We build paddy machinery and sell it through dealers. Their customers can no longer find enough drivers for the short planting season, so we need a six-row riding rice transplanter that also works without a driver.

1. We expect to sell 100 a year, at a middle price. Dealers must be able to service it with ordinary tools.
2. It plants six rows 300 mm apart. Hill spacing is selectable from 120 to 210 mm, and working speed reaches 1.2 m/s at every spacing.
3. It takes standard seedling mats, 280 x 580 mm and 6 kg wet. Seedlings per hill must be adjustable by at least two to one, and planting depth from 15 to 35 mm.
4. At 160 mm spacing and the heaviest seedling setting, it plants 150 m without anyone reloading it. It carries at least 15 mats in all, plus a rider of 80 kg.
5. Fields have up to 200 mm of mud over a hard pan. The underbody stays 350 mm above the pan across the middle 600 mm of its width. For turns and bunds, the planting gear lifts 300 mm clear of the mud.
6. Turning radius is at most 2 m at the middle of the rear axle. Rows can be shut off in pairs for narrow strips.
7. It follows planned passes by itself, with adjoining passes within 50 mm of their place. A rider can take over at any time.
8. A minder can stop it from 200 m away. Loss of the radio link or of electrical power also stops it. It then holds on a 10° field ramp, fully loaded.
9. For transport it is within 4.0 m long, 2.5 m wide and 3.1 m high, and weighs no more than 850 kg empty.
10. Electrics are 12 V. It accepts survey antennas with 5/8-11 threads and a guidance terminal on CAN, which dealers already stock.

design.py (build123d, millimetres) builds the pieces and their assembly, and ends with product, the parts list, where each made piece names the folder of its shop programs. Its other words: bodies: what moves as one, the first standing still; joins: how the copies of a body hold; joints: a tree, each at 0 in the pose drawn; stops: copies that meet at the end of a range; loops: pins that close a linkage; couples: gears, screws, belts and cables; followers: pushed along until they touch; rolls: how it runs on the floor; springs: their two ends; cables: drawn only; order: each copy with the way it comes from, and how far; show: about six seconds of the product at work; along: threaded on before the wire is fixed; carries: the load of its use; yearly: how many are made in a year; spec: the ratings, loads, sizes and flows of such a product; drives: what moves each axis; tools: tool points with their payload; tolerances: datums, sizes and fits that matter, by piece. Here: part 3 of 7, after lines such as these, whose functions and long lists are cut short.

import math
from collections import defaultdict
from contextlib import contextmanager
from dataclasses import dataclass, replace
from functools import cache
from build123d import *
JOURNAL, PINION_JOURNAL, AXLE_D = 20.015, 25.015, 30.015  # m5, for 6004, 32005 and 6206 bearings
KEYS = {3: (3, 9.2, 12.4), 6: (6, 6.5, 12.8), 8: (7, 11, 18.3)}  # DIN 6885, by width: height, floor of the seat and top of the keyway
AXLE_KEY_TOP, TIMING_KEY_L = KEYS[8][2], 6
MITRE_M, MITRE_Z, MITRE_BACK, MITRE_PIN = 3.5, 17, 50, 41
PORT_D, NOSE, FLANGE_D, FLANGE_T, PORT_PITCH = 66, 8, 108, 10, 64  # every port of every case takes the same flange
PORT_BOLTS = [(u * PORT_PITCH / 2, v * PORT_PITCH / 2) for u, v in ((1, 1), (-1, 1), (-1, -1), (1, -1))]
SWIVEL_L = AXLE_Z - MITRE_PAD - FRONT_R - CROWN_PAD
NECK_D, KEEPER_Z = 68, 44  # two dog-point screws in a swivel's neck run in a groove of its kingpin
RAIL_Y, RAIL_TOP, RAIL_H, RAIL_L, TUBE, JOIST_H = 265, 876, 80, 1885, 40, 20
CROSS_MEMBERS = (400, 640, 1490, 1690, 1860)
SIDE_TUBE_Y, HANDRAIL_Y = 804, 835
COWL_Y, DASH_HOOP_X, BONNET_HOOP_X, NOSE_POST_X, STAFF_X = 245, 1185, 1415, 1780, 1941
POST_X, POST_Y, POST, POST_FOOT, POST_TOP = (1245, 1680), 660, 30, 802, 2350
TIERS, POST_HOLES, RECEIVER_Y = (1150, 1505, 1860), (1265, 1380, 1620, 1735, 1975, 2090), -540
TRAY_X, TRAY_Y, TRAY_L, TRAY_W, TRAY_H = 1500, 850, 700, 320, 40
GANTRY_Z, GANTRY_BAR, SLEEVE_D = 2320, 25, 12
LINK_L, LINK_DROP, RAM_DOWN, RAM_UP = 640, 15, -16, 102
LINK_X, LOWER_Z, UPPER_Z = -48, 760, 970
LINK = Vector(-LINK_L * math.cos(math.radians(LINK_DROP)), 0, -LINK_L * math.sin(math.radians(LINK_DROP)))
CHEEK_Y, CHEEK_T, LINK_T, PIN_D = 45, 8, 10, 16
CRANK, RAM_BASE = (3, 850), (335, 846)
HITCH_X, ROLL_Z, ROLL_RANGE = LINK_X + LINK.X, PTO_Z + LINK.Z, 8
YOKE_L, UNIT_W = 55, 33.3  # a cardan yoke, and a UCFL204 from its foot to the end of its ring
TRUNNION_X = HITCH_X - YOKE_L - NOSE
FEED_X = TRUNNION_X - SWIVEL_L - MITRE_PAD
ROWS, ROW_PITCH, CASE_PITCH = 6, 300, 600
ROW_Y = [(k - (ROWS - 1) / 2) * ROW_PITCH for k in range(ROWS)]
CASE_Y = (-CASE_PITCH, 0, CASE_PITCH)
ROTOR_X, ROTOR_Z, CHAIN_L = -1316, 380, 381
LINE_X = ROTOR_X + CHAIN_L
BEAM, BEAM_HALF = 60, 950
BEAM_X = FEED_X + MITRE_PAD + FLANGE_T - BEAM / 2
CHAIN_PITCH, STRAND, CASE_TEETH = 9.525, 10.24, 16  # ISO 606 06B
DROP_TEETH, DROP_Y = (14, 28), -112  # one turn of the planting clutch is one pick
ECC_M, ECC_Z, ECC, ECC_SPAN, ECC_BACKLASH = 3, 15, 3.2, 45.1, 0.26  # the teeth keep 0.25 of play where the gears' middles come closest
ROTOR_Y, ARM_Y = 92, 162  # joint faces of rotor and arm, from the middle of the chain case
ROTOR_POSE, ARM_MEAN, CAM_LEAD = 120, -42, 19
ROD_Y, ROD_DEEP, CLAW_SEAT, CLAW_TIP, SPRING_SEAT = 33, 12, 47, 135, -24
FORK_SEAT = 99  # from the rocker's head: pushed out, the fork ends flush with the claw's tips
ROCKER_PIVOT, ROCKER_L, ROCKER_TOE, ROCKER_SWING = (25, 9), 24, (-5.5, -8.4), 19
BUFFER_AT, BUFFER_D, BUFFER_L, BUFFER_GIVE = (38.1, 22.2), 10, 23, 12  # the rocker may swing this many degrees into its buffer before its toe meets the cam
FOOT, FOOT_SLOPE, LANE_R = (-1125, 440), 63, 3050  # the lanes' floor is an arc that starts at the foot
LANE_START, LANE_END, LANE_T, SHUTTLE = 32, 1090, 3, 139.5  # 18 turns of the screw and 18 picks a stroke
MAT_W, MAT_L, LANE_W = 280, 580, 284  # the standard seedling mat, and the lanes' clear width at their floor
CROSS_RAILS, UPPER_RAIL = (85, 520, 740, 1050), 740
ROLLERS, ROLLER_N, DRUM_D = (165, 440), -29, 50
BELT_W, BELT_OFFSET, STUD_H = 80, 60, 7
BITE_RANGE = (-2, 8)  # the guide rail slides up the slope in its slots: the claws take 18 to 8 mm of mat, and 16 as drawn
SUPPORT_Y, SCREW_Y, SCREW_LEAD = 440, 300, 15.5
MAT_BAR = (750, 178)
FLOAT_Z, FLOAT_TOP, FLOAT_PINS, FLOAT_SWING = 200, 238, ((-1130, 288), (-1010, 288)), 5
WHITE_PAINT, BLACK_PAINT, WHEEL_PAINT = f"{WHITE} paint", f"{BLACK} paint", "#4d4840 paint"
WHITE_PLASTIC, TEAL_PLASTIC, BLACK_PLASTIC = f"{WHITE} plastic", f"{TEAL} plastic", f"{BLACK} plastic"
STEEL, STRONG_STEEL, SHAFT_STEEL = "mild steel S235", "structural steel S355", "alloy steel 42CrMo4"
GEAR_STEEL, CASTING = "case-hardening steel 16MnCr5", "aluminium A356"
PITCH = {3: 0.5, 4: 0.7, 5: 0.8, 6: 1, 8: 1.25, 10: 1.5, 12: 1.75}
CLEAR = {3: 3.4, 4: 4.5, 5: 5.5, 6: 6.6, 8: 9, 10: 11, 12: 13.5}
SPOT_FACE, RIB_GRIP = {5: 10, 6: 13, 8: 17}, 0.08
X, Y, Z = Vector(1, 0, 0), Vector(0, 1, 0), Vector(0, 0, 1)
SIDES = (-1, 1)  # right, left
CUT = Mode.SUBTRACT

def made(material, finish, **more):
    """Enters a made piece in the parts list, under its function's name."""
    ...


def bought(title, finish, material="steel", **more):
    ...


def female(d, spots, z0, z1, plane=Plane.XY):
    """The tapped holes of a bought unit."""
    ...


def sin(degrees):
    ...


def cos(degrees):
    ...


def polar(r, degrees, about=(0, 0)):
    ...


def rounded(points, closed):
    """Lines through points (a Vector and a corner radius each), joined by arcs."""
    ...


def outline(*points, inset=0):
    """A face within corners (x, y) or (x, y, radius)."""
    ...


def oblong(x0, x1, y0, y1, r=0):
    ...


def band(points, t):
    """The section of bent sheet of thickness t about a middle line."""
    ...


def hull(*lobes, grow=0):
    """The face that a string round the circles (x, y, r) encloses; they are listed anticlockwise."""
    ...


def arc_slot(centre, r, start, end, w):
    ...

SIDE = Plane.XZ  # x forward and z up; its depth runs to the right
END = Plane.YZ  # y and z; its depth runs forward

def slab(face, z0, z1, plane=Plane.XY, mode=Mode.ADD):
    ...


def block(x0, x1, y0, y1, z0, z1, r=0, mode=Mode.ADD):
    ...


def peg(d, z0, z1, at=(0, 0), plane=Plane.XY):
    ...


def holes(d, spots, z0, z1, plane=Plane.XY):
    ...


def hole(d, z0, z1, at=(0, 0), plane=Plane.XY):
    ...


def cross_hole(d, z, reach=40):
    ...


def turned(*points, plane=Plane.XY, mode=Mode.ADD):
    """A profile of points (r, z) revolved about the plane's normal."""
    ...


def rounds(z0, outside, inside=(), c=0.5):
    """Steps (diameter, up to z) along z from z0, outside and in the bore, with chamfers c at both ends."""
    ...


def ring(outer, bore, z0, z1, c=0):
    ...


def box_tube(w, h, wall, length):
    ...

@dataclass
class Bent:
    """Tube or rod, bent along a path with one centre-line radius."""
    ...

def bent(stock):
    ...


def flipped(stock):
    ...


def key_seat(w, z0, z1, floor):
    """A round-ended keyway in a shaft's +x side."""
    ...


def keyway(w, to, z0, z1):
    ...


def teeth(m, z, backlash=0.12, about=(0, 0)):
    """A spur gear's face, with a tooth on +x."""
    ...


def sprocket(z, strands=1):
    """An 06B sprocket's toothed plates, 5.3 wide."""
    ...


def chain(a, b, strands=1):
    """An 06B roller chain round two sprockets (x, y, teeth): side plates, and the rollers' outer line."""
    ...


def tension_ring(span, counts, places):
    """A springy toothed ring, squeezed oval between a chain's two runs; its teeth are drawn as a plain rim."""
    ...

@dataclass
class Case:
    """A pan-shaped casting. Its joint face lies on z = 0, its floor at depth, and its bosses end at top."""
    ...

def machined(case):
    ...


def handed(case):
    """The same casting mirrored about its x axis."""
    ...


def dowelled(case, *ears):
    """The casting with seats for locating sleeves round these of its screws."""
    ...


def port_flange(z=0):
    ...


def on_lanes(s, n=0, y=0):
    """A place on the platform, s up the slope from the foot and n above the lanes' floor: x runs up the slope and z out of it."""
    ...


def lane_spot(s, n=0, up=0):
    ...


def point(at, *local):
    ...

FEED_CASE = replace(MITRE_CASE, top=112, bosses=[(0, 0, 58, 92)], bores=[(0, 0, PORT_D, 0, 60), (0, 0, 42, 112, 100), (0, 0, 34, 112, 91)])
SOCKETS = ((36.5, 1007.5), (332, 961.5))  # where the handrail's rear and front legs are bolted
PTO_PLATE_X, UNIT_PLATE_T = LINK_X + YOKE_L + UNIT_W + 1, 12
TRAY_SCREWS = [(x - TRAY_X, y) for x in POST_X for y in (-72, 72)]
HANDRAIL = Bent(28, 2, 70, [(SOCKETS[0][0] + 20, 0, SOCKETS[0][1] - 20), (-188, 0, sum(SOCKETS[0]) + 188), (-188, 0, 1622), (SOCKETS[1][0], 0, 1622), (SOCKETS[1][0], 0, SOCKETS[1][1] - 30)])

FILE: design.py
BACK_RAIL_X, BASKET_Z = -216, 1290
BACK_RAIL = Bent(28, 2, 56, [(BACK_RAIL_X, -HANDRAIL_Y, 1265), (BACK_RAIL_X, -HANDRAIL_Y, 1650), (BACK_RAIL_X, HANDRAIL_Y, 1650), (BACK_RAIL_X, HANDRAIL_Y, 1265)])
BASKET_HOOK = Bent(10, 0, 30, [(BACK_RAIL_X - 29, 0, BASKET_Z + 10), (BACK_RAIL_X - 29, 0, 1072), (-140, 0, 1072)])
BASKET_Y = (170, 500, 760)
SIGHT_Y = ROW_Y[-1] + ROW_PITCH
SIGHT_ROD = Bent(10, 0, 20, [(0, POST_Y - 12, 955), (0, SIGHT_Y, 955), (0, SIGHT_Y, 440)])
CENTRE_MARKER = Bent(8, 0, 60, [(STAFF_X, 0, RAIL_TOP - 32), (STAFF_X, 0, 1080), (1850, 0, 1255), (1650, 0, 1497)])


@made(STRONG_STEEL, WHITE_PAINT)
def make_handrail():
    with BuildPart() as p:
        bent(HANDRAIL)
        holes(SLEEVE_D + 0.2, SOCKETS, -20, 20, SIDE)
    return p.part


@made(STEEL, WHITE_PAINT)
def make_handrail_sleeve():
    with BuildPart() as p:
        ring(34, 28.4, -30, 50)
        cross_hole(SLEEVE_D + 0.2, 0)
    return p.part


@made(STEEL, WHITE_PAINT)
def make_handrail_spacer():
    """Takes the bolt's pull through the leg."""
    with BuildPart() as p:
        ring(SLEEVE_D, CLEAR[8], -17, 17)
    return p.part


@made(STEEL, WHITE_PAINT)
def make_back_rail():
    with BuildPart() as p:
        bent(BACK_RAIL)
    return p.part


@made(STEEL, WHITE_PAINT)
def make_basket_rod():
    with BuildPart() as p:
        peg(10, -HANDRAIL_Y - 10, HANDRAIL_Y + 10)
    return p.part


@made(STEEL, WHITE_PAINT)
def make_basket_hook():
    with BuildPart() as p:
        bent(BASKET_HOOK)
    return p.part


@made(STEEL, WHITE_PAINT)
def make_rack_post():
    with BuildPart() as p:
        box_tube(POST, POST, 2, POST_TOP - POST_FOOT - 6)
        hole(CLEAR[8], 0, -POST, (0, GANTRY_Z - POST_FOOT - 6), END)
        hole(SLEEVE_D + 0.5, 0, POST, (0, GANTRY_Z - POST_FOOT - 6), END)
        holes(CLEAR[8], [(0, z - POST_FOOT - 6) for z in POST_HOLES], -POST, POST, SIDE)
    return p.part


@made(STEEL, WHITE_PAINT)
def make_rack_foot():
    """One under each post, and its mate on the outrigger; each is coated with what it is welded to."""
    with BuildPart() as p:
        block(-55, 55, -25, 25, 0, 6, 6)
        holes(CLEAR[8], [(-42, 0), (42, 0)], 0, 6)
    return p.part


@made(STEEL, WHITE_PAINT)
def make_rack_tie():
    with BuildPart() as p:
        box_tube(20, 20, 1.5, POST_X[1] - POST_X[0] - POST)
    return p.part


@made(STEEL, WHITE_PAINT)
def make_tray_arm():
    with BuildPart() as p:
        start = POST_Y + POST / 2
        box_tube(20, 20, 1.5, TRAY_Y + TRAY_W / 2 - start)
        holes(4, [(0, TRAY_Y + y - start) for _, y in TRAY_SCREWS[:2]], 8, 11, END)
    return p.part


@made(STEEL, WHITE_PAINT)
def make_gantry_bar():
    with BuildPart() as p:
        half = POST_Y + POST / 2
        box_tube(GANTRY_BAR, GANTRY_BAR, 1.5, 2 * half)
        ends = [(0, half + s * POST_Y) for s in SIDES]
        holes(CLEAR[8], ends, 0, -GANTRY_BAR, END)
        holes(SLEEVE_D + 0.5, ends, 0, GANTRY_BAR, END)
        holes(CLEAR[6], [(0, half), (0, half + RECEIVER_Y)], -20, 20, SIDE)
    return p.part


@made(STEEL, "zinc steel")
def make_crush_sleeve():
    """Takes the bolt's pull inside the post and the gantry bar."""
    with BuildPart() as p:
        ring(SLEEVE_D, 9, 0, POST - 2 + GANTRY_BAR - 1.5)
    return p.part


@bought("tube plug 30 x 30", WHITE_PLASTIC, "PP")
def make_post_cap():
    with BuildPart() as p:
        block(-15, 15, -15, 15, 0, 4, 4)
        block(-13, 13, -13, 13, -12, 0, 2)
    return p.part


@made(STEEL, "#e9d9a8 paint")
def make_sight_rod():
    """Hangs over the last row of the pass before."""
    with BuildPart() as p:
        bent(SIGHT_ROD)
    return p.part


@made(STEEL, "#efe9cf paint")
def make_centre_marker():
    with BuildPart() as p:
        bent(CENTRE_MARKER)
    return p.part


@made(STEEL, BLACK_PAINT)
def make_staff_lug():
    with BuildPart() as p:
        block(CROSS_MEMBERS[-1] + TUBE / 2 - STAFF_X, 7, -15, 15, 0, 10, 2)
        hole(8.2, 0, 10)
    return p.part


COLLARS = {"Staff collar": (8, 16, 8, 4), "Shaft collar": (20, 32, 14, 6)}  # DIN 705 A: bore, outside, width, set screw


def set_collar(bore, outer, wide, screw):
    ring(outer, bore, 0, wide)
    hole(screw, 0, outer, (0, wide / 2), END)


@bought("shaft collar DIN 705 A8", "zinc steel", threads=female(4, [(0, 4)], 8, 4, END))
def make_staff_collar():
    with BuildPart() as p:
        set_collar(*COLLARS["Staff collar"])
    return p.part


# ---------------------------------------------------------------- lift

RAM_L = math.dist(CRANK, RAM_BASE)
MAST_POSTS, SPRING_POST = [(s * 22, 940) for s in SIDES], (SUPPORT_Y - 42, 700)
STOP_R, STOP_D = 125, 28
STOP_SWING = math.degrees(math.asin((30 + STOP_D / 2) / STOP_R)) + ROLL_RANGE
SENSOR_HOLES, TIE_SENSOR_X = (-21, 21), 80


@made(STEEL, BLACK_PAINT)
def make_lower_link():
    with BuildPart() as p:
        slab(hull((0, 0, 25), (-LINK_L, 0, 25)), 0, LINK_T)
        holes(20, [(0, 0), (-LINK_L, 0)], 0, LINK_T)
    return p.part


@made(STEEL, BLACK_PAINT)
def make_lower_link_tie():
    with BuildPart() as p:
        block(-120, 120, -62, 62, 0, 5, 4)
        hole(50, 0, 5)
        holes(CLEAR[5], [(TIE_SENSOR_X, v) for v in SENSOR_HOLES], 0, 5)
    return p.part


@made(STEEL, BLACK_PAINT)
def make_upper_link():
    with BuildPart() as p:
        rear, crank = (LINK.X, LINK.Z), (CRANK[0] - LINK_X, CRANK[1] - UPPER_Z)
        slab(hull((0, 0, 32), (*rear, 26)), 0, LINK_T)
        slab(hull((0, 0, 31), (-130, -40, 25), (*crank, 22)), 0, LINK_T)
        holes(20, [(0, 0), rear], 0, LINK_T)
        hole(PIN_D, 0, LINK_T, crank)
    return p.part


@made(STEEL, BLACK_PAINT)
def make_upper_link_web():
    with BuildPart() as p:
        box_tube(40, 2 * (CHEEK_Y - 1 - LINK_T), 2, LINK_L - 190)
    return p.part


@bought("solid bronze bush CuSn7 16x20x10", "bronze", "bronze")
def make_link_bush():
    with BuildPart() as p:
        ring(20, PIN_D + 0.05, 0, LINK_T)
    return p.part


@made("steel C45", "zinc steel")
def make_long_pin():
    with BuildPart() as p:
        span = 2 * (CHEEK_Y + CHEEK_T) + 0.2
        rounds(-span - 5, [(PIN_D - 0.06, -span - 1.35), (12, -span), (PIN_D - 0.06, 0), (22, 4)])
    return p.part


@made("steel C45", "zinc steel")
def make_short_pin():
    with BuildPart() as p:
        span = CHEEK_T + 1 + LINK_T + 0.4
        rounds(-span - 4.5, [(PIN_D - 0.06, -span - 1.35), (12, -span), (PIN_D - 0.06, 0), (26, 4)])
    return p.part


@made("steel C45", "zinc steel")
def make_crank_pin():
    with BuildPart() as p:
        rounds(1 - CHEEK_Y, [(PIN_D + 0.05, CHEEK_Y - 1)])
    return p.part


@bought("single-acting hydraulic cylinder 50/30 x 120, 160 bar", BLACK_PAINT, grams=3600)
def make_ram_barrel():
    with BuildPart() as p:
        peg(34, 0.3 - CHEEK_Y, CHEEK_Y - 0.3)
        peg(60, 22, 265, plane=END)
        peg(26, 10, 24, plane=END)
        hole(50.1, 33, 179, plane=END)
        hole(30.1, 179, 265, plane=END)
        hole(PIN_D + 0.05, -50, 50)
    return p.part


@bought("single-acting hydraulic cylinder 50/30 x 120, 160 bar", "chrome")
def make_ram_rod():
    with BuildPart() as p:
        peg(50, 50, 76, plane=END)
        peg(30, 76, RAM_L - 10, plane=END)
        peg(34, LINK_T + 1.3 - CHEEK_Y, CHEEK_Y - LINK_T - 1.3, (RAM_L, 0))
        hole(PIN_D + 0.12, -50, 50, (RAM_L, 0))
    return p.part


@bought("solenoid lift valve 12 V 2 A with lock valve and relief, G1/4", "#3a3c40 paint", "aluminium", grams=1500)
def make_lift_valve():
    with BuildPart() as p:
        block(-48, 48, -28, 28, 0, 40, 4)
        peg(36, 48, 100, (0, 20), END)
        holes(CLEAR[6], [(-35, 0), (35, 0)], 0, 40)
    return p.part


@bought("tilt sensor with CAN, 12 V 0.5 W, IP69", BLACK_PLASTIC, "PA6", grams=70)
def make_tilt_sensor():
    """One reads the links' height; one the centre float's nose, which the lift follows to keep the planting depth."""
    with BuildPart() as p:
        block(-15, 15, -14, 14, 0, 18, 3)
        slab(hull(*[(0, v, 7) for v in SENSOR_HOLES]), 0, 4)
        holes(CLEAR[5], [(0, v) for v in SENSOR_HOLES], 0, 4)
    return p.part

@made(STEEL, BLACK_PAINT)
def make_hitch_plate():
    with BuildPart() as p:
        slab(outline((-30, -150, 8), (30, -150, 8), (30, -80, 15), (60, -50, 15), (60, 280, 15), (30, 330, 15), (40, 400, 15), (-40, 400, 15), (-30, 330, 15), (-60, 280, 15), (-60, -50, 15), (-30, -80, 15)), 0, 10)
        hole(PORT_D + 0.2, 0, 10)
        holes(8, PORT_BOLTS, 0, 10)
        holes(12.4, [(y, z - ROLL_Z) for y, z in MAST_POSTS], 0, 10)
    return p.part


@made(STEEL, BLACK_PAINT)
def make_hitch_cheek():
    with BuildPart() as p:
        x = TRUNNION_X + 10
        slab(outline((x, ROLL_Z - 30), (HITCH_X + 28, ROLL_Z - 5, 20), (HITCH_X + 28, UPPER_Z + LINK.Z + 30, 24), (x, UPPER_Z + LINK.Z + 30)), 0, CHEEK_T)
        holes(PIN_D, [(HITCH_X, z + LINK.Z) for z in (LOWER_Z, UPPER_Z)], 0, CHEEK_T)
    return p.part


def fork(back):
    """A cardan joint's fork about the origin, its eyes on y and its bridge toward +z."""
    slab(outline((-12, back), (-12, -12, 11), (12, -12, 11), (12, back)), -30, 30, SIDE)
    block(-40, 40, -20, 20, -20, 24, mode=CUT)
    hole(12.1, -31, 31, plane=SIDE)


@bought("cardan shaft 640 mm, 20 mm bores", BLACK_PAINT)
def make_cardan_yoke():
    with BuildPart() as p:
        fork(32)
        rounds(26, [(32, YOKE_L - 2), (27, YOKE_L)], c=0)
        hole(20, 24, YOKE_L)
        cross_hole(6, 42)
    return p.part


@bought("cardan shaft 640 mm, 20 mm bores", "steel")
def make_cardan_cross():
    with BuildPart() as p:
        for plane in (SIDE, END):
            peg(12, -29, 29, plane=plane)
            peg(15 + (plane is END), -19.9, 19.9, plane=plane)
    return p.part


@bought("cardan shaft 640 mm, 20 mm bores", "#8d8f90 paint", grams=1700)
def make_cardan_tube():
    with BuildPart() as p:
        fork(32)
        peg(28, 30, LINK_L / 2)
        mirror(about=Plane.XY.offset(LINK_L / 2))
    return p.part


@made(STEEL, WHITE_PAINT)
def make_spring_post():
    """On the mast, the supports and the platform; each is coated with what it is welded to."""
    with BuildPart() as p:
        rounds(-10, [(12, 16), (18, 19)])
    return p.part


ROLL_SPRING_L = math.dist(MAST_POSTS[1], SPRING_POST)


def spring_hook(wire, r, y, eye, *shank):
    """The middle line of an extension spring's hook round a 12 mm post, and on to its coil."""
    end = -eye - wire / 2
    return rounded([(Vector(-r, y, r), 0), (Vector(-r, y, end), r - 0.5), (Vector(r, y, end), r - 0.5), *shank], False)


def wire_along(path, d):
    add(Solid.sweep(Face(Wire.make_circle(d / 2, Plane(path @ 0, z_dir=path % 0))), path))


@bought("extension spring 3 x 26, 28 turns, long hooks, free length 400", "zinc steel", "spring steel")
def make_roll_spring():
    with BuildPart() as p:
        wire, r, leg, turns = 3, 11.5, 136, 28
        helix = Edge.make_helix((ROLL_SPRING_L - 2 * leg) / turns, ROLL_SPRING_L - 2 * leg, r, (0, 0, leg))
        knee = helix @ 0 - (helix % 0) * 5
        hook = spring_hook(wire, r, knee.Y, 6, (knee, 4), (helix @ 0, 0))
        wire_along(Wire([*hook.edges(), helix, *hook.rotate(Axis((0, 0, ROLL_SPRING_L / 2), X), 180).edges()]), wire)
    return p.part


# The balance springs run from the mast to the platform's ends: as it shuttles they pull back with 135 N m, against 150 N m of platform and mats when full and 95 when nearly used.
BALANCE_Y, BALANCE_SCREWS, BALANCE_T = 850, (-22, 22), 5
BALANCE_KNEE = lane_spot(CROSS_RAILS[1], -50, 21 + BALANCE_T / 2)
BALANCE_POST = Vector(BALANCE_KNEE[0] + BALANCE_T / 2, BALANCE_Y, BALANCE_KNEE[1] - 32)
BALANCE_ENDS = Vector(TRUNNION_X - 10, *MAST_POSTS[1]), BALANCE_POST + 13 * X


@bought("extension spring 5 x 49, 57 turns, coned ends with long swivel hooks, free length 640", "zinc steel", "spring steel", grams=1300)
def make_balance_spring():
    with BuildPart() as p:
        wire, r, hook_r, leg, cone, turns, length = 5, 22, 9.5, 160, 15, 57, (BALANCE_ENDS[1] - BALANCE_ENDS[0]).length
        start, end = leg + cone, length - leg - cone
        ribs = [(r + (-1) ** k * wire / 2, start + (end - start) * k / (2 * turns)) for k in range(2 * turns + 1)]
        turned((0, leg), (wire, leg), *ribs, (wire, length - leg), (0, length - leg), (0, length - leg - wire), (r - 3.5, end), (r - 3.5, start), (0, leg + wire))  # its turns are drawn as ribs
        hook = spring_hook(wire, hook_r, -5, 6.25, (Vector(hook_r, -5, 20), 15), (Vector(0, -5, 45), 15), (Vector(0, 0, leg + 2), 0))  # the hooks lie slightly askew on the posts
        for path in (hook, hook.rotate(Axis((0, 0, length / 2), X), 180)):
            wire_along(path, wire)
    return p.part


@made(STEEL, WHITE_PAINT)
def make_balance_lug():
    with BuildPart() as p:
        slab(band([lane_spot(CROSS_RAILS[1], -5, 21 + BALANCE_T / 2), (*BALANCE_KNEE, 8), (BALANCE_KNEE[0], BALANCE_POST.Z - 18)], BALANCE_T), -35, 35, SIDE)
        holes(CLEAR[6], [(v, C_RAIL_PORT[1]) for v in BALANCE_SCREWS], 20, 28, Plane(on_lanes(CROSS_RAILS[1]) * END.location))
        hole(12.4, BALANCE_POST.X - BALANCE_T - 1, BALANCE_POST.X + 1, (0, BALANCE_POST.Z), END)
    return p.part


# ---------------------------------------------------------------- planting unit: frame and drive

LANE_UP = on_lanes(UPPER_RAIL, -52)
SUPPORT_KNEE = point(LANE_UP, 0, 0, -100)
SUPPORT = Bent(32, 2, 64, [(BEAM_X + 12, 0, ROTOR_Z + BEAM / 2), (BEAM_X + 12, 0, 490), tuple(SUPPORT_KNEE), tuple(point(LANE_UP, 0, 0, 0))])
GUARD = Bent(25, 2, 50, [(BEAM_X + BEAM / 2, 880, 366), (-735, 880, 366), (-735, 1110, 352), (-1125, 1110, 342)])
BRACKET_BOLTS = [(ROTOR_X + u, ROTOR_Z) for u in (255, 320)]
SEAT_S, SEAT_N, SEAT_T, GUIDE_CLAMP = CROSS_RAILS[0], -48, 10, (-32, 80)
LEVER_TIP, CAM_TIP, PADDLE_HALF = 108, 56, 52.5
FEED_AIM = math.degrees(math.atan2(ROLL_Z - 6 - lane_spot(ROLLERS[0], ROLLER_N)[1], FEED_X - lane_spot(ROLLERS[0], ROLLER_N)[0]))
FEED_RANGE, PADDLE_D, PADDLE_SEAT = 33, 9.95, 10.03
GUSSET_Y, GUSSET_FOOT, GUSSET_H = 62, 54, 150
SCREW_FOOT = [(BEAM_X - 3 + u, ROTOR_Z + 55) for u in (-13, 13)]


@made(STEEL, WHITE_PAINT)
def make_beam():
    with BuildPart() as p:
        box_tube(BEAM, BEAM, 3, 2 * BEAM_HALF)
    return p.part


@made(STEEL, WHITE_PAINT)
def make_roll_plate():
    with BuildPart() as p:
        slab(outline((-85, ROTOR_Z - BEAM / 2 - ROLL_Z, 8), (85, ROTOR_Z - BEAM / 2 - ROLL_Z, 8), (85, -90, 20), (75, 62, 40), (-75, 62, 40), (-85, -90, 20)), 0, 10)
        hole(NECK_D + 1, 0, 10)
        port_flange()
        holes(STOP_D + 0.4, [polar(STOP_R, s * STOP_SWING - 90) for s in SIDES], 0, 10)
    return p.part


@made(STEEL, WHITE_PAINT)
def make_roll_gusset():
    """Stands on the beam behind the roll plate, and keeps the two square under the unit's weight."""
    with BuildPart() as p:
        slab(outline((0, 0), (0, GUSSET_H), (-8, GUSSET_H), (-GUSSET_FOOT, 12), (-GUSSET_FOOT, 0)), 0, 6)
    return p.part


@made(STRONG_STEEL, WHITE_PAINT)
def make_roll_stop():
    with BuildPart() as p:
        peg(STOP_D, 0, SWIVEL_L + 2)
    return p.part


@made(STEEL, WHITE_PAINT)
def make_case_bracket():
    """Carries a chain case, the guide rail and a float."""
    with BuildPart() as p:
        rear, top = BEAM_X - BEAM / 2, ROTOR_Z + BEAM / 2
        pivot, limit = FLOAT_PINS
        slab(outline((rear, ROTOR_Z - BEAM / 2), (rear, top), lane_spot(SEAT_S, SEAT_N - SEAT_T, 30), lane_spot(SEAT_S, SEAT_N - SEAT_T, -46), (-1090, 400, 20), (pivot[0] - 22, pivot[1] + 10, 15), (pivot[0] - 22, pivot[1] - 22, 12), (limit[0] + 24, limit[1] - 22, 12), (LINE_X - 20, ROTOR_Z - 40, 10), (LINE_X - 20, ROTOR_Z + 20, 14), (LINE_X + 20, ROTOR_Z + 20, 14), (LINE_X + 20, ROTOR_Z - BEAM / 2, 6)), 0, CHEEK_T)
        holes(CLEAR[8], BRACKET_BOLTS, 0, CHEEK_T)
        hole(PIN_D, 0, CHEEK_T, pivot)
        slab(arc_slot(pivot, limit[0] - pivot[0], 0, FLOAT_SWING, PIN_D + 0.1), 0, CHEEK_T, mode=CUT)
    return p.part


@made(STEEL, WHITE_PAINT)
def make_rail_seat():
    with BuildPart() as p:
        block(-46, 30, -60, GUIDE_CLAMP[1] + 18, 0, SEAT_T, 4)
        hole(8, 0, SEAT_T)
        hole(CLEAR[8], 0, SEAT_T, GUIDE_CLAMP)
    return p.part


@made(STEEL, WHITE_PAINT)
def make_support():
    with BuildPart() as p:
        bent(SUPPORT)
    return p.part


@made(STEEL, WHITE_PAINT)
def make_support_cap():
    with BuildPart() as p:
        ring(40, 8, 0, 10)
    return p.part


@made(STEEL, WHITE_PAINT)
def make_spring_lug():
    with BuildPart() as p:
        block(-26, 26, -18, 18, 0, 10, 5)
        hole(12.4, 0, 10)
    return p.part


@made(STEEL, WHITE_PAINT)
def make_left_guard():
    with BuildPart() as p:
        bent(GUARD)
    return p.part


@made(STEEL, WHITE_PAINT)
def make_right_guard():
    with BuildPart() as p:
        bent(flipped(GUARD))
    return p.part


@made(STEEL, WHITE_PAINT)
def make_screw_bracket():
    with BuildPart() as p:
        slab(outline((BEAM_X - 28, ROTOR_Z + BEAM / 2 + 6, 6), (BEAM_X + 28, ROTOR_Z + BEAM / 2 + 6, 6), (FEED_X + 26, ROLL_Z + 62, 18), (FEED_X - 26, ROLL_Z + 62, 18), (FEED_X - 30, ROLL_Z - 70, 18)), 0, UNIT_PLATE_T)
        hole(34, 0, UNIT_PLATE_T, (FEED_X, ROLL_Z))
        holes(10, [(FEED_X, ROLL_Z + s * 45) for s in SIDES], 0, UNIT_PLATE_T)
        holes(CLEAR[8], SCREW_FOOT, 0, UNIT_PLATE_T)
    return p.part


@made(STEEL, WHITE_PAINT)
def make_screw_bracket_foot():
    with BuildPart() as p:
        block(BEAM_X - 28, BEAM_X + 24, ROTOR_Z + BEAM / 2, ROTOR_Z + 70, 0, 10)
        holes(8, SCREW_FOOT, 0, 10)
    return p.part


CHAIN_CASE = dowelled(Case([(0, 0, 33), (CHAIN_L, 0, 33)], 16, 4, CHEEK_Y, [(x, s * 44, s > 0) for x in (0, 150, CHAIN_L) for s in SIDES], 9, 6,
                  bosses=[(0, 0, 56, 12), (CHAIN_L, 0, 56, 12), *[(x - ROTOR_X, 0, 24, 16) for x, _ in BRACKET_BOLTS]],
                  bores=[(x, 0, d, 5, z) for x in (0, CHAIN_L) for d, z in ((42, 24), (34, 26), (28, CHEEK_Y))], taps=[(x - ROTOR_X, 0, 8, 17) for x, _ in BRACKET_BOLTS]), 0, 1, 4, 5)
DROP_WAY = Vector(FEED_X - LINE_X, 0, ROLL_Z - ROTOR_Z)
DROP_L, DROP_BOLTS = DROP_WAY.length, (85, 115)
DROP_LOBES, DROP_EARS = [(0, 0, 50), (DROP_L, 0, 29)], [(u, s * v) for u, v in ((-43, 43), (130, 47), (218, 31)) for s in SIDES]
DROP_CASE = Case(DROP_LOBES, 19, 4, 34, [(u, v, True) for u, v in DROP_EARS], 12, 6, bosses=[(0, 0, 42, 19), (DROP_L, 0, 42, 19), *[(u, 0, 18, 14) for u in DROP_BOLTS]],
                 bores=[(u, 0, 28, 5, 34) for u in (0, DROP_L)], taps=[(u, 0, 6, 15) for u in DROP_BOLTS])
DROP_COVER = Case(DROP_LOBES, 19, 4, 34, [(u, v, False) for u, v in DROP_EARS], 8, 6, bosses=[(0, 0, 42, 19)], bores=[(0, 0, 28, 5, 34)])
DROP_SPOTS = [(LINE_X + DROP_WAY.X * u / DROP_L, ROTOR_Z + DROP_WAY.Z * u / DROP_L) for u in DROP_BOLTS]
SUN_SCREW_Z, GEAR_SEAT, SLEEVE_PIN_Z, CAM_Z = 36, 22.05, 21, ARM_Y - ROTOR_Y - ROD_DEEP + 2
ROTOR_LOBES = [(-2 * ECC_SPAN, 0, 31), (2 * ECC_SPAN, 0, 31)]
ROTOR_EARS = [(u * 1.5 * ECC_SPAN, v * 41) for u in SIDES for v in SIDES]
ROTOR_BOSSES = [(k * ECC_SPAN, 0, 24 if k % 2 else 36, 4) for k in range(-2, 3)]
IDLER_BORES = [(s * ECC_SPAN, 0, d, 0, z) for s in SIDES for d, z in ((30, 5.5), (12, 16))]
THRUST_FACES = [(k * ECC_SPAN, 0, 42, 0, 5.5) for k in (-2, 0, 2)]
ROTOR_CASE = dowelled(Case(ROTOR_LOBES, 9, 4, 26, [(u, v, True) for u, v in ROTOR_EARS], 10, 5, ROTOR_BOSSES,
                  IDLER_BORES + THRUST_FACES + [(s * 2 * ECC_SPAN, 0, 16, 0, 17) for s in SIDES] + [(0, 0, 22.1, 0, 26), (0, 0, 30, 26, 21)]), 0, 3)
ROTOR_COVER = dowelled(Case(ROTOR_LOBES, 9, 4, 28, [(u, v, False) for u, v in ROTOR_EARS], 7, 5, ROTOR_BOSSES,
                   IDLER_BORES + THRUST_FACES + [(s * 2 * ECC_SPAN, 0, 22, 0, 28) for s in SIDES] + [(0, 0, 17, 0, 28)]), 1, 2)
ARM_LOBES = [(0, 0, 23.5), (*ROCKER_PIVOT, 14), (36, ROD_Y, 9), (-14, ROD_Y, 9)]
ARM_EARS = [(16, -27), (6, 52)]
CLAW_SCREWS, ROD_NOTCH = (58, 72), (-5.05, 22)
ARM_CASE = Case(ARM_LOBES, 24, 4, ARM_Y - ROTOR_Y - 29, [(u, v, True) for u, v in ARM_EARS], 10, 5, [(0, 0, 36, 24), (*ROCKER_PIVOT, 12, ROD_DEEP - 1.5)],
                [(0, 0, 22.1, 0, 41), (0, 0, 30, 41, 36), (*ROCKER_PIVOT, 16, 0, ROD_DEEP), (*ROCKER_PIVOT, 6, 0, 24), (*BUFFER_AT, BUFFER_D, 0, BUFFER_L)],
                pads=[(40, ROD_Y + 2, 0, 42, 13.5, 24, None)], seats=[(*BUFFER_AT, BUFFER_D + 8, ROD_DEEP + 6)])
ARM_LID = Case(ARM_LOBES, 4, 3.5, 19, [(u, v, False) for u, v in ARM_EARS], 6, 5, [(0, 0, 28, 4)], [(0, 0, 15, 0, 19)])


def arm_case(hand):
    """hand: 1 for a left arm, -1 for a right one."""
    machined(ARM_CASE if hand > 0 else handed(ARM_CASE))
    block(50, 90, *sorted((hand * CLAW_SEAT, hand * 60)), -1, 30, mode=CUT)
    hole(14, 44, 90, (hand * ROD_Y, ROD_DEEP), END)
    hole(11, SPRING_SEAT, 44, (hand * ROD_Y, ROD_DEEP), END)
    holes(5, [(x, ROD_DEEP) for x in CLAW_SCREWS], -hand * ROD_Y, -hand * CLAW_SEAT, SIDE)


def arm_lid(hand):
    machined(handed(ARM_LID) if hand > 0 else ARM_LID)
    hole(5, -20, 20, (0, 13), END.rotated((0, 0, hand * ARM_MEAN)))  # in line with the planet's key


def gear_turns(angle):
    """How far idler and planet have turned in their rotor when it stands at that angle; the sun's full side points to the rear."""
    gain = (ECC_SPAN / 2 + ECC) / (ECC_SPAN / 2 - ECC)
    half = math.tan(math.radians(angle % 360 - 180) / 2)
    return math.degrees(2 * math.atan(gain * half)), -math.degrees(2 * math.atan(gain * gain * half))


def arm_angle(angle):
    return ARM_MEAN + angle % 360 - 180 + gear_turns(angle)[1]


def rocker_point(spot, swing):
    return ROCKER_PIVOT[0] + spot[0] * cos(swing) - spot[1] * sin(swing), ROCKER_PIVOT[1] + spot[0] * sin(swing) + spot[1] * cos(swing)


CAM_HIGH = math.hypot(*rocker_point(ROCKER_TOE, ROCKER_SWING)) - 3.02
CAM_LOW = math.hypot(*rocker_point(ROCKER_TOE, -ROCKER_SWING - BUFFER_GIVE)) - 3.02
ROD_AT = rocker_point((0, ROCKER_L), ROCKER_SWING)[0]  # the rocker's head, with the rod drawn back


@made(CASTING, "aluminium")
def make_feed_case():
    with BuildPart() as p:
        machined(FEED_CASE)
    return p.part


@made(CASTING, "aluminium")
def make_chain_case():
    """Either half: the other is the same casting turned over."""
    with BuildPart() as p:
        machined(CHAIN_CASE)
        hole(8, -40, 40, (0, SUN_SCREW_Z), SIDE)
    return p.part


@made(CASTING, "aluminium")
def make_drop_case():
    """Keeps the chain from the feed gearbox to the line shaft in grease."""
    with BuildPart() as p:
        machined(DROP_CASE)
    return p.part


@made(CASTING, "aluminium")
def make_drop_cover():
    with BuildPart() as p:
        machined(DROP_COVER)
    return p.part


@made(STEEL, WHITE_PAINT)
def make_drop_case_lug():
    with BuildPart() as p:
        (x0, z0), (x1, z1) = DROP_SPOTS
        top = ROTOR_Z + BEAM / 2
        slab(outline((BEAM_X - 24, top), (BEAM_X + 22, top), (x1 + 12, z1 + 13, 10), (x1 - 10, z1 + 13, 10), (x0 - 16, z0 - 8, 10)), 0, 6)
        holes(CLEAR[6], DROP_SPOTS, 0, 6)
    return p.part


@made(CASTING, "aluminium")
def make_rotor_case():
    with BuildPart() as p:
        machined(ROTOR_CASE)
    return p.part


@made(CASTING, "aluminium")
def make_rotor_cover():
    with BuildPart() as p:
        machined(ROTOR_COVER)
        hole(6, -25, 25, (0, 21), SIDE)
        for s in SIDES:
            hole(4, s * 2 * ECC_SPAN, s * (2 * ECC_SPAN + 20), (0, SLEEVE_PIN_Z), END)
    return p.part


@made(CASTING, "aluminium")
def make_left_arm_case():
    with BuildPart() as p:
        arm_case(1)
    return p.part


@made(CASTING, "aluminium")
def make_right_arm_case():
    with BuildPart() as p:
        arm_case(-1)
    return p.part


@made(CASTING, "#3f8f9c paint")
def make_left_arm_lid():
    with BuildPart() as p:
        arm_lid(1)
    return p.part


@made(CASTING, "#3f8f9c paint")
def make_right_arm_lid():
    with BuildPart() as p:
        arm_lid(-1)
    return p.part


@made(GEAR_STEEL, "steel")
def make_eccentric_gear():
    """Sun, idler and planet alike."""
    with BuildPart() as p:
        slab(teeth(ECC_M, ECC_Z, ECC_BACKLASH, (ECC, 0)), -5, 5)
        hole(22, -5, 5)
        keyway(3, KEYS[3][2], -5, 5)  # times sun and planet; in an idler it holds grease
    return p.part


@made(SHAFT_STEEL, "steel")
def make_sun_sleeve():
    with BuildPart() as p:
        rounds(27, [(27.97, CHEEK_Y + 4), (22, ROTOR_Y - 5), (GEAR_SEAT, ROTOR_Y + 5)], [(17.2, ROTOR_Y + 5)])
        hole(5.6, -15, 15, (0, SUN_SCREW_Z), SIDE)  # two dog points hold it in time
        key_seat(3, ROTOR_Y - TIMING_KEY_L / 2, ROTOR_Y + TIMING_KEY_L / 2, KEYS[3][1])
    return p.part


@made(GEAR_STEEL, "steel")
def make_idler_pin():
    with BuildPart() as p:
        rounds(-15, [(11.98, -5.4), (21.94, 5.4), (11.98, 15)])
    return p.part


@made(SHAFT_STEEL, "steel")
def make_planet_shaft():
    with BuildPart() as p:
        rounds(-15.5, [(11.95, -5.3), (GEAR_SEAT, 5.3), (14.96, ARM_Y - ROTOR_Y + 19)])
        cross_hole(5, ARM_Y - ROTOR_Y + 13)
        key_seat(3, -TIMING_KEY_L / 2, TIMING_KEY_L / 2, KEYS[3][1])
    return p.part


@bought("sintered bronze bush 12x16x11", "bronze", "bronze")
def make_planet_bush():
    with BuildPart() as p:
        ring(16, 12, 5.5, 16.5)
    return p.part


@made("phosphor bronze", "bronze")
def make_cam_sleeve():
    with BuildPart() as p:
        ring(GEAR_SEAT, 15.02, 5.5, CAM_Z + 4, 0.5)
        hole(4, 0, 15, (0, SLEEVE_PIN_Z), END)
        key_seat(3, CAM_Z - 3.5, CAM_Z - 3.5 + TIMING_KEY_L, KEYS[3][1])
    return p.part


@made(GEAR_STEEL, "steel")
def make_push_cam():
    """Draws the push rod back, and lets it snap out at the bottom of the claw's path."""
    with BuildPart() as p:
        rise = [polar(CAM_LOW + (CAM_HIGH - CAM_LOW) * (1 - cos(22.5 * k)) / 2, 40 + 15 * k) for k in range(9)]
        edges = [Edge.make_three_point_arc(*(polar(CAM_LOW, a) for a in (0, 20, 40))), Edge.make_spline([Vector(q) for q in rise]),
                 Edge.make_three_point_arc(*(polar(CAM_HIGH, a) for a in (160, 260, 360))), Edge.make_line((CAM_HIGH, 0), (CAM_LOW, 0))]
        slab(Rot(0, 0, CAM_LEAD) * Face(Wire(edges)), -4, 4)
        hole(22, -4, 4)
        keyway(3, KEYS[3][2], -4, 4)
    return p.part


@made(GEAR_STEEL, "steel")
def make_rocker():
    with BuildPart() as p:
        slab(hull((0, 0, 6), (0, ROCKER_L - 5, 2.5)), -2.5, 2.5)
        slab(hull((0, 0, 4.6), (*ROCKER_TOE, 3)), -2.5, 2.5)
        peg(10, -2.5, 2.5, (0, ROCKER_L))
        hole(6.05, -3, 3)
    return p.part


@made("steel C45", "zinc steel")
def make_rocker_pin():
    with BuildPart() as p:
        rounds(-16, [(6.03, -5.2), (6, 0), (10, 2)], c=0.3)
    return p.part


@bought("polyurethane buffer 10 x 23, 95 Shore A", "#c98a2c rubber", "polyurethane rubber", grams=2)
def make_rocker_buffer():
    """Catches the rocker when the push rod snaps out. The case's wall backs it, and the lid keeps it in its seat."""
    with BuildPart() as p:
        peg(BUFFER_D + RIB_GRIP, 0, BUFFER_L)  # oversize until pressed in
    return p.part


@made("stainless steel 304", "stainless steel")
def make_push_rod():
    with BuildPart() as p:
        rounds(-17, [(7, -9), (9.95, FORK_SEAT), (5.9, FORK_SEAT + 3)], c=0.3)
        block(0, 6, -6, 6, *ROD_NOTCH, mode=CUT)
    return p.part


@made("stainless steel 304", "stainless steel")
def make_push_fork():
    with BuildPart() as p:
        slab(outline((-7, -7, 4), (7, -7, 4), (7, CLAW_SEAT - ROD_Y - 0.5), (3, CLAW_SEAT - ROD_Y - 0.5), (3, 8, 2), (-3, 8, 2), (-3, CLAW_SEAT - ROD_Y - 0.5), (-7, CLAW_SEAT - ROD_Y - 0.5)), 0, 3)
        hole(6, 0, 3)
    return p.part


@bought("bronze guide bush 10x14x30 with wiper", "bronze", "bronze")
def make_rod_bush():
    with BuildPart() as p:
        ring(14, 10, 0, 30)
    return p.part


@bought("compression spring 1.2 x 10.2, 18 turns, free length 62", "stainless steel", "spring steel", grams=5)
def make_push_spring():
    with BuildPart() as p:
        ring(10.2, 7.8, 0, ROD_AT - 9 - SPRING_SEAT)
    return p.part


@made("stainless steel 420", "stainless steel")
def make_claw():
    with BuildPart() as p:
        slab(outline((50, -9, 3), (110, -9), (CLAW_TIP, -7), (CLAW_TIP, -5.5), (112, -4), (92, -4, 3), (92, 4, 3), (112, 4), (CLAW_TIP, 5.5), (CLAW_TIP, 7), (110, 9), (50, 9, 3)), 0, 2)
        for x in CLAW_SCREWS:
            slab(hull((x - 1.5, 0, 2.75), (x + 1.5, 0, 2.75)), 0, 2, mode=CUT)
    return p.part


@made(SHAFT_STEEL, "steel")
def make_rotor_shaft():
    with BuildPart() as p:
        end = ROTOR_Y + ROTOR_COVER.top
        rounds(-end, [(16.98, -25), (JOURNAL, 25), (16.98, end)])
        cross_hole(6, 7.5)
        holes(6, [(0, s * (ROTOR_Y + 21)) for s in SIDES], -10, 10, SIDE)
    return p.part


LINE_STUB, OUTER_STUB = 180, 360


@made(SHAFT_STEEL, "steel")
def make_centre_line_shaft():
    with BuildPart() as p:
        rounds(-LINE_STUB, [(JOURNAL, LINE_STUB)])
        for z in (7.5, DROP_Y - 11, 15 - LINE_STUB, LINE_STUB - 15):
            cross_hole(6, z)
    return p.part


@made(SHAFT_STEEL, "steel")
def make_outer_line_shaft():
    with BuildPart() as p:
        rounds(-OUTER_STUB, [(JOURNAL, 30)])
        cross_hole(6, 7.5)
        cross_hole(6, 15 - OUTER_STUB)
    return p.part


@bought("sealing cap 28x7", "black rubber", "rubber NBR")
def make_sealing_cap():
    with BuildPart() as p:
        peg(28, 0, 7)
        hole(24, 0, 5)
    return p.part


ROW_CLUTCH_L = CASE_PITCH - LINE_STUB - OUTER_STUB + 60


@bought("single-position safety clutch 35 N m with hand release and drop-in hubs, 20 mm", "blackened steel", grams=1100)
def make_row_clutch():
    """Drives an outer pair of rows. Its ring is pulled back to plant four or two rows along the bund; it goes back in at one angle only."""
    with BuildPart() as p:
        rounds(0, [(36, 32), (58, 52), (64, 68), (58, ROW_CLUTCH_L - 32), (36, ROW_CLUTCH_L)])  # drawn engaged, as one piece
        for z0, z1 in ((0, 30.5), (ROW_CLUTCH_L - 30.5, ROW_CLUTCH_L)):
            slab(hull((0, 0, 10), (0, 30, 10)), z0, z1, mode=CUT)
        cross_hole(6, 15)
        cross_hole(6, ROW_CLUTCH_L - 15)
    return p.part


@made(SHAFT_STEEL, "steel")
def make_unit_input_shaft():
    with BuildPart() as p:
        rounds(22, [(JOURNAL, HITCH_X - 26 - FEED_X)])
        cross_hole(6, MITRE_PIN)
        cross_hole(6, HITCH_X - 42 - FEED_X)
    return p.part


@bought("sprocket 06B z16, bore 20", "blackened steel")
def make_case_sprocket():
    with BuildPart() as p:
        sprocket(CASE_TEETH)
        rounds(-12, [(27, -11), (30, 11), (27, 12)], c=0)
        hole(20, -12, 12)
        cross_hole(6, 7.5)
    return p.part


@bought("sprocket 06B-2 z14, bore 20", "blackened steel")
def make_feed_sprocket():
    with BuildPart() as p:
        sprocket(DROP_TEETH[0], 2)
        peg(30, -STRAND, 18)
        hole(20, -15, 18)
        cross_hole(6, 11)
    return p.part


@bought("sprocket 06B-2 z28, bore 20", "blackened steel")
def make_line_sprocket():
    with BuildPart() as p:
        sprocket(DROP_TEETH[1], 2)
        peg(34, -STRAND, 18)
        hole(20, -15, 18)
        cross_hole(6, 11)
    return p.part


@bought("roller chain 06B, 96 links", "blackened steel")
def make_case_chain():
    with BuildPart() as p:
        chain((0, 0, CASE_TEETH), (CHAIN_L, 0, CASE_TEETH))
    return p.part


@bought("duplex roller chain 06B-2, 62 links", "blackened steel")
def make_drop_chain():
    with BuildPart() as p:
        chain((FEED_X, ROLL_Z, DROP_TEETH[0]), (LINE_X, ROTOR_Z, DROP_TEETH[1]), 2)
    return p.part


@bought("self-adjusting chain tensioner ring 06B, 26 teeth, sprung clip", BLACK_PLASTIC, "PA6")
def make_case_tensioner():
    with BuildPart() as p:
        tension_ring(CHAIN_L, (CASE_TEETH, CASE_TEETH), (170, 210))
    return p.part


@bought("self-adjusting chain tensioner ring 06B, 28 teeth, sprung clip", BLACK_PLASTIC, "PA6")
def make_drop_tensioner():
    with BuildPart() as p:
        tension_ring(DROP_L, DROP_TEETH[::-1], (90, 120))
    return p.part


SCREW_END, CAM_Y, SLEEVE_Y = 530, (SCREW_Y - 190, SCREW_Y + 190), 80


@bought("self-reversing lead screw 25 x 15.5, 280 stroke", "steel")
def make_reversing_screw():
    with BuildPart() as p:
        rounds(SLEEVE_Y + 0.5, [(20, CAM_Y[0] + 18), (25, CAM_Y[1] - 18), (20, SCREW_END + 8)])
        for z in (SLEEVE_Y + 13, CAM_Y[0] + 10, CAM_Y[1] - 10):
            cross_hole(6, z)
    return p.part


@made(SHAFT_STEEL, "steel")
def make_feed_shaft():
    with BuildPart() as p:
        rounds(DROP_Y - 18, [(JOURNAL, SLEEVE_Y - 0.5)])
        for z in (DROP_Y - 11, -MITRE_PIN, SLEEVE_Y - 13):
            cross_hole(6, z)
    return p.part


@made(STEEL, "zinc steel")
def make_feed_sleeve():
    with BuildPart() as p:
        rounds(-26, [(27, -23), (32, 26)], [(20.05, 26)])
        for s in SIDES:
            cross_hole(6, 13 * s)
    return p.part


@bought("self-reversing lead screw 25 x 15.5, 280 stroke", "bronze", "bronze", threads=female(6, [(0, -27), (0, 27)], 0, 10))
def make_screw_nut():
    with BuildPart() as p:
        ring(38, 25.1, -22, 22)
        slab(hull((0, -27, 19), (0, 27, 19)), 0, 10)
        hole(25.1, -22, 22)
        holes(6, [(0, -27), (0, 27)], 0, 10)
    return p.part


@made("wear steel 450 HB", "zinc steel")
def make_feed_cam():
    with BuildPart() as p:
        slab(hull((0, 0, 17), (CAM_TIP, 0, 7)), 0, 4)
        hole(20.2, 0, 4)
    return p.part


@made(STEEL, "zinc steel")
def make_cam_hub():
    with BuildPart() as p:
        ring(32, 20.03, 4, 17, 0.5)
        cross_hole(6, 10)
    return p.part


# ---------------------------------------------------------------- platform

C_RAIL = [(-21, -3.1), (21, -3.1), (21, -38), (9, -38), (9, -35), (18, -35), (18, -24), (-18, -24), (-18, -35), (-9, -35), (-9, -38), (-21, -38)]
C_RAIL_ROOMS = [[(s * 6.5, -6), (s * 18, -6), (s * 18, -21), (s * 6.5, -21)] for s in SIDES]
C_RAIL_PORT = (0, -14)
GUIDE_RAIL = [(-87, 25), (-83, 25), (-83, -3.5), (-52, -3.5), (-52, -42), (30, -42), (30, SEAT_N), (-57, SEAT_N), (-57, -7.5), (-87, -7.5)]
GUIDE_HALF, PICK_W, PICK_S = 1060, 30, -62
PICK_OPENING = oblong(-110, PICK_S, -PICK_W / 2, PICK_W / 2, 6)
PUCK_D = 17.5
GUIDE_SLOTS = [hull(*[(u - shift, y + v, w / 2) for shift in BITE_RANGE]) for y in CASE_Y for u, v, w in ((0, 0, PUCK_D + 0.5), (*GUIDE_CLAMP, CLEAR[8]))]
BRACKET_SCREWS, ROLLER_REACH = (16, 34), ROLLERS[0] - CROSS_RAILS[0]
PLATFORM_HALF = ROWS * ROW_PITCH / 2
LANE_SCREW = (12, 120)  # up from a cross rail's middle, and to the side
LANE_FRAME = on_lanes((LANE_START + LANE_END) / 2)
LANE_HALF_L = (LANE_END - LANE_START) / 2
EXTENSION_L = 230
NUT_ARM_SCREWS, NUT_ARM_N, GUSSET_HALF, GUSSET_T = (-140, -110, 110, 140), -29.5, 155, 4
GUSSET_KNEE, GUSSET_TOE = lane_spot(CROSS_RAILS[1], -47, 21 + GUSSET_T / 2), (FEED_X + 28, ROLL_Z - 25)
GUSSET_L, GUSSET_WAY = math.dist(GUSSET_KNEE, GUSSET_TOE), (Vector(GUSSET_KNEE) - Vector(GUSSET_TOE)).normalized()
MAT_BAR_SCREWS = [lane_spot(MAT_BAR[0] - k, 18) for k in (0, 50)]


def lane_skin():
    """Across a lane, through the middle of its sheet: half a divider at each side and a rib between the belts."""
    floor, half = -LANE_T / 2, ROW_PITCH / 2
    foot = (LANE_W + LANE_T) / 2
    side = [(10, floor, 8), (foot, floor, 3), (foot + 4, 28, 3), (half + 20, 28)]
    return [(-y, *rest) for y, *rest in side[::-1]] + [(0, 3, 8)] + side


def along_lane(face):
    """A section (y, n) swept along the lane's arc, past both its ends, about the lane's middle."""
    return Solid.revolve(Pos(0, 0, -LANE_R) * Rot(0, -11, 0) * Pos(0, 0, LANE_R) * (END * face), 22, Axis((0, 0, -LANE_R), Y))


def lane_plane(s, n=0):
    return Plane(LANE_FRAME.inverse() * on_lanes(s, n))


BELT_WINDOWS = [oblong(lane_plane(ROLLERS[0] - 32).origin.X, lane_plane(ROLLERS[1] + 32).origin.X, s * BELT_OFFSET - 44, s * BELT_OFFSET + 44, 6) for s in SIDES]


@made("ASA", WHITE_PLASTIC)
def make_lane():
    with BuildPart() as p:
        add(along_lane(band(lane_skin(), LANE_T)))
        block(-LANE_HALF_L, LANE_HALF_L, 0.3 - ROW_PITCH / 2, ROW_PITCH / 2 - 0.3, -99, 99, mode=Mode.INTERSECT)
        for window in BELT_WINDOWS:
            slab(window, -99, 99, mode=CUT)
        for k, s in enumerate(CROSS_RAILS[:3]):
            hole(CLEAR[5], -9, 9, (LANE_SCREW[0], (-1) ** k * LANE_SCREW[1]), lane_plane(s))
        holes(CLEAR[5], [(LANE_SCREW[0], s * LANE_SCREW[1]) for s in SIDES], -9, 9, lane_plane(CROSS_RAILS[3]))
    return p.part


@made("ASA", TEAL_PLASTIC)
def make_lane_extension():
    with BuildPart() as p:
        slab(outline((-10, -126, 4), (46, -126), (50, -147, 4), (50 + EXTENSION_L, -147, 20), (50 + EXTENSION_L, 147, 20), (50, 147, 4), (46, 126), (-10, 126, 4)), 0, 5)
        slab(oblong(-20, 44, -12, 12, 5), 0, 5, mode=CUT)
        for k in range(6):
            for x in range(75, EXTENSION_L, 64):
                slab(oblong(x, x + 52, 45 * k - 121, 45 * k - 104, 6), 0, 5, mode=CUT)
        holes(CLEAR[5], [(LANE_SCREW[0], s * LANE_SCREW[1]) for s in SIDES], 0, 5)
    return p.part


def cross_rail(screws):
    """A slide rail of the platform along y; screws: where along it the lanes are fixed."""
    slab(outline(*C_RAIL), -PLATFORM_HALF, PLATFORM_HALF, SIDE)
    for room in C_RAIL_ROOMS:
        slab(outline(*room), -PLATFORM_HALF, PLATFORM_HALF, SIDE, CUT)
    hole(5, -PLATFORM_HALF, PLATFORM_HALF, C_RAIL_PORT, SIDE)
    holes(4, [(LANE_SCREW[0], y + v) for y in ROW_Y for v in screws], -7, 0)


@made("aluminium 6063-T6", "aluminium")
def make_slide_rail():
    with BuildPart() as p:
        cross_rail([LANE_SCREW[1]])
        holes(4, [(y + v, C_RAIL_PORT[1]) for y in CASE_Y for v in BRACKET_SCREWS], 17, 22, END)
    return p.part


@made("aluminium 6063-T6", "aluminium")
def make_middle_rail():
    with BuildPart() as p:
        cross_rail([-LANE_SCREW[1]])
        holes(5, [(SCREW_Y + v, NUT_ARM_N) for v in NUT_ARM_SCREWS], 17, 22, END)
        holes(5, [(s * BALANCE_Y + v, C_RAIL_PORT[1]) for s in SIDES for v in BALANCE_SCREWS], 17, 22, END)
        holes(4, [(y - v, C_RAIL_PORT[1]) for y in CASE_Y for v in BRACKET_SCREWS], -22, -17, END)
    return p.part


@made("aluminium 6063-T6", "aluminium")
def make_top_rail():
    with BuildPart() as p:
        cross_rail([-LANE_SCREW[1], LANE_SCREW[1]])
    return p.part

@made("aluminium 6063-T6", "aluminium")
def make_guide_rail():
    """The mats stand on its lip; the claws pass through its six openings."""
    with BuildPart() as p:
        slab(outline(*GUIDE_RAIL), -GUIDE_HALF, GUIDE_HALF, SIDE)
        for y in ROW_Y:
            slab(Pos(0, y) * PICK_OPENING, -20, 30, mode=CUT)
        for slot in GUIDE_SLOTS:
            slab(slot, -50, -40, mode=CUT)
    return p.part


@made("acetal (POM)", WHITE_PLASTIC)
def make_slide_puck():
    with BuildPart() as p:
        rounds(0, [(PUCK_D, 7.2), (35.6, 17.6)], [(CLEAR[8], 9), (13.5, 17.6)])
    return p.part


@made(STEEL, "zinc steel")
def make_puck_spacer():
    """Stands in a slot of the guide rail, so that the puck's screw doesn't clamp the rail."""
    with BuildPart() as p:
        ring(PUCK_D, CLEAR[8], 0, 6, 0.3)
    return p.part


@made(STEEL, "zinc steel")
def make_rail_nut():
    """Lies in the guide rail, which keeps it from turning."""
    with BuildPart() as p:
        block(-10, 10, -30, 30, 0, 8, 2)
        hole(8, 0, 8)
    return p.part


@bought("star knob DIN 6336 40 with stud M8x25", BLACK_PLASTIC, "PA6", grams=35, threads=[{"male": True, "d": 8, "pitch": PITCH[8], "from": (0, 0, 0), "to": (0, 0, -25)}])
def make_rail_knob():
    """Three of them, under the platform, free the guide rail to set the seedlings per hill."""
    with BuildPart() as p:
        rounds(-25, [(8, 0), (18, 13), (40, 25)])
        holes(11, [polar(21, 360 * k / 7) for k in range(7)], 12, 25)
    return p.part


@made("ASA", TEAL_PLASTIC)
def make_side_plate():
    with BuildPart() as p:
        edge = [(*lane_spot(s, 40), 2000) for s in (110, 330, 550, 770, 990, 1200)]
        back = [(*lane_spot(s, -72), 1900) for s in (1000, 780, 560, 340)]
        slab(outline((*lane_spot(12, 40), 4), *edge, (*lane_spot(1320, 40), 10), (*lane_spot(1335, -25), 15), (*lane_spot(1170, -72), 60), *back, (*lane_spot(135, -72), 20), (*lane_spot(122, -37), 4), (*lane_spot(56, -37), 4), (*lane_spot(44, -1), 4), (*lane_spot(12, -1), 4)), 0, 8)
        holes(CLEAR[6], [lane_spot(s, C_RAIL_PORT[1]) for s in CROSS_RAILS], 0, 8)
        holes(26, [lane_spot(s, ROLLER_N) for s in ROLLERS], 0, 8)
        holes(7, MAT_BAR_SCREWS, 0, 8)
    return p.part


@bought("flanged plain bearing 20x26x8", "#d9c98a plastic", "acetal (POM)")
def make_roller_bush():
    with BuildPart() as p:
        rounds(-2, [(34, 0), (26.08, 8)], [(20.1, 8)], c=0)  # oversize until pressed in
    return p.part


@made(STEEL, "zinc steel")
def make_roller_bracket():
    """Holds a roller against the belts' pull, between the lanes."""
    with BuildPart() as p:
        x, n = C_RAIL[1][0] + 1.5, C_RAIL_PORT[1]
        centre = point(on_lanes(0).inverse(), on_lanes(ROLLER_REACH, ROLLER_N).position)
        slab(band([(x, 44), (x, 1.5, 5), (centre.X + 20, 1.5)], 3), centre.Z - 21, -7)
        slab(outline((0, -36), (38, -36, 10), (60, centre.Z - 21), (60, -60), (0, -60)), -50, 5, SIDE, CUT)
        hole(26, -3, 0, (centre.X, centre.Z), SIDE)
        holes(CLEAR[5], [(v, n) for v in BRACKET_SCREWS], x - 2, x + 2, END)
    return p.part


@bought("INSERT M6x8", "brass", "brass")
def make_thread_insert():
    with BuildPart() as p:
        ring(7, 6, -8, 0)
    return p.part


@made("stainless steel 304", "stainless steel")
def make_roller_shaft():
    with BuildPart() as p:
        ring(20, 15, -PLATFORM_HALF - 8, PLATFORM_HALF + 8)
        for y in ROW_Y:
            cross_hole(5, y)
    return p.part


@made("HDPE", BLACK_PLASTIC)
def make_feed_drum():
    with BuildPart() as p:
        edges = [BELT_OFFSET + BELT_W / 2 + k for k in (0.2, 3.5)] + [BELT_OFFSET - BELT_W / 2 - k for k in (0.2, 3.5)]
        rounds(-edges[1], [(DRUM_D + 4, -edges[0]), (DRUM_D, -edges[2]), (DRUM_D + 4, -edges[3]), (36, edges[3]), (DRUM_D + 4, edges[2]), (DRUM_D, edges[0]), (DRUM_D + 4, edges[1])], [(20.1, edges[1])])
        cross_hole(5, 0)
    return p.part


@bought("shaft collar DIN 705 A20", "zinc steel", threads=female(6, [(0, 7)], 16, 10, END))
def make_shaft_collar():
    with BuildPart() as p:
        set_collar(*COLLARS["Shaft collar"])
    return p.part


@bought("studded elastic feed belt 80 x 675 inside", "black rubber", "rubber")
def make_feed_belt():
    """Stretched by 4% onto its 702 mm path, it grips both drums with 50 N in each run."""
    with BuildPart() as p:
        length = math.dist(*(lane_spot(s, ROLLER_N) for s in ROLLERS))
        lobes = (0, 0, DRUM_D / 2), (length, 0, DRUM_D / 2)
        slab(hull(*lobes, grow=3), -BELT_W / 2, BELT_W / 2, SIDE)
        slab(hull(*lobes, grow=-0.1), -BELT_W / 2, BELT_W / 2, SIDE, CUT)
        for k in range(9):
            for s in SIDES:
                block(10 + 31 * k, 15 + 31 * k, -34, 34, *sorted((s * (DRUM_D / 2 + 2), s * (DRUM_D / 2 + STUD_H))))
    return p.part


@made(STEEL, "zinc steel")
def make_nut_arm():
    """Ties the reversing screw's nut to the platform, and stops the feed lever."""
    with BuildPart() as p:
        roller, foot = lane_spot(ROLLERS[0], ROLLER_N), CROSS_RAILS[1]
        low, high = (tuple(Vector(GUSSET_TOE) + GUSSET_WAY * u + Z.cross(GUSSET_WAY) * GUSSET_T / 2)[:2] for u in (-22, GUSSET_L - 35))
        slab(outline((*lane_spot(ROLLERS[0] - 25, -10), 8), (*low, 15), high, lane_spot(foot, -42, -25), (*lane_spot(ROLLERS[1] - 40, -62), 20), (*lane_spot(ROLLERS[0] + 30, -10), 20)), 0, 4)
        hole(20.3, 0, 4, roller)
        hole(38.4, 0, 4, (FEED_X, ROLL_Z))
        holes(CLEAR[6], [(FEED_X, ROLL_Z + s * 27) for s in SIDES], 0, 4)
        slab(arc_slot(roller, LEVER_TIP, FEED_AIM, FEED_AIM + FEED_RANGE, 10.3), 0, 4, mode=CUT)
    return p.part


@made(STEEL, "zinc steel")
def make_nut_arm_foot():
    """A folded gusset along the arm's front edge: it takes the screw's thrust into the middle rail. Its toe is narrow, to pass between the feed cams."""
    with BuildPart() as p:
        slab(band([lane_spot(CROSS_RAILS[1], -5, 21 + GUSSET_T / 2), (*GUSSET_KNEE, 6), GUSSET_TOE], GUSSET_T), -GUSSET_HALF, GUSSET_HALF, SIDE)
        web = Plane((GUSSET_TOE[0], 0, GUSSET_TOE[1]), x_dir=(GUSSET_WAY.X, 0, GUSSET_WAY.Y), z_dir=(GUSSET_WAY.Y, 0, -GUSSET_WAY.X))
        for s in SIDES:
            slab(outline((0, s * 12), (80, s * 38, 50), (GUSSET_L - 20, s * GUSSET_HALF), (0, s * GUSSET_HALF)), -GUSSET_T, GUSSET_T, web, CUT)
        holes(CLEAR[6], [(v, NUT_ARM_N) for v in NUT_ARM_SCREWS], 20, 26, Plane(on_lanes(CROSS_RAILS[1]) * END.location))
    return p.part
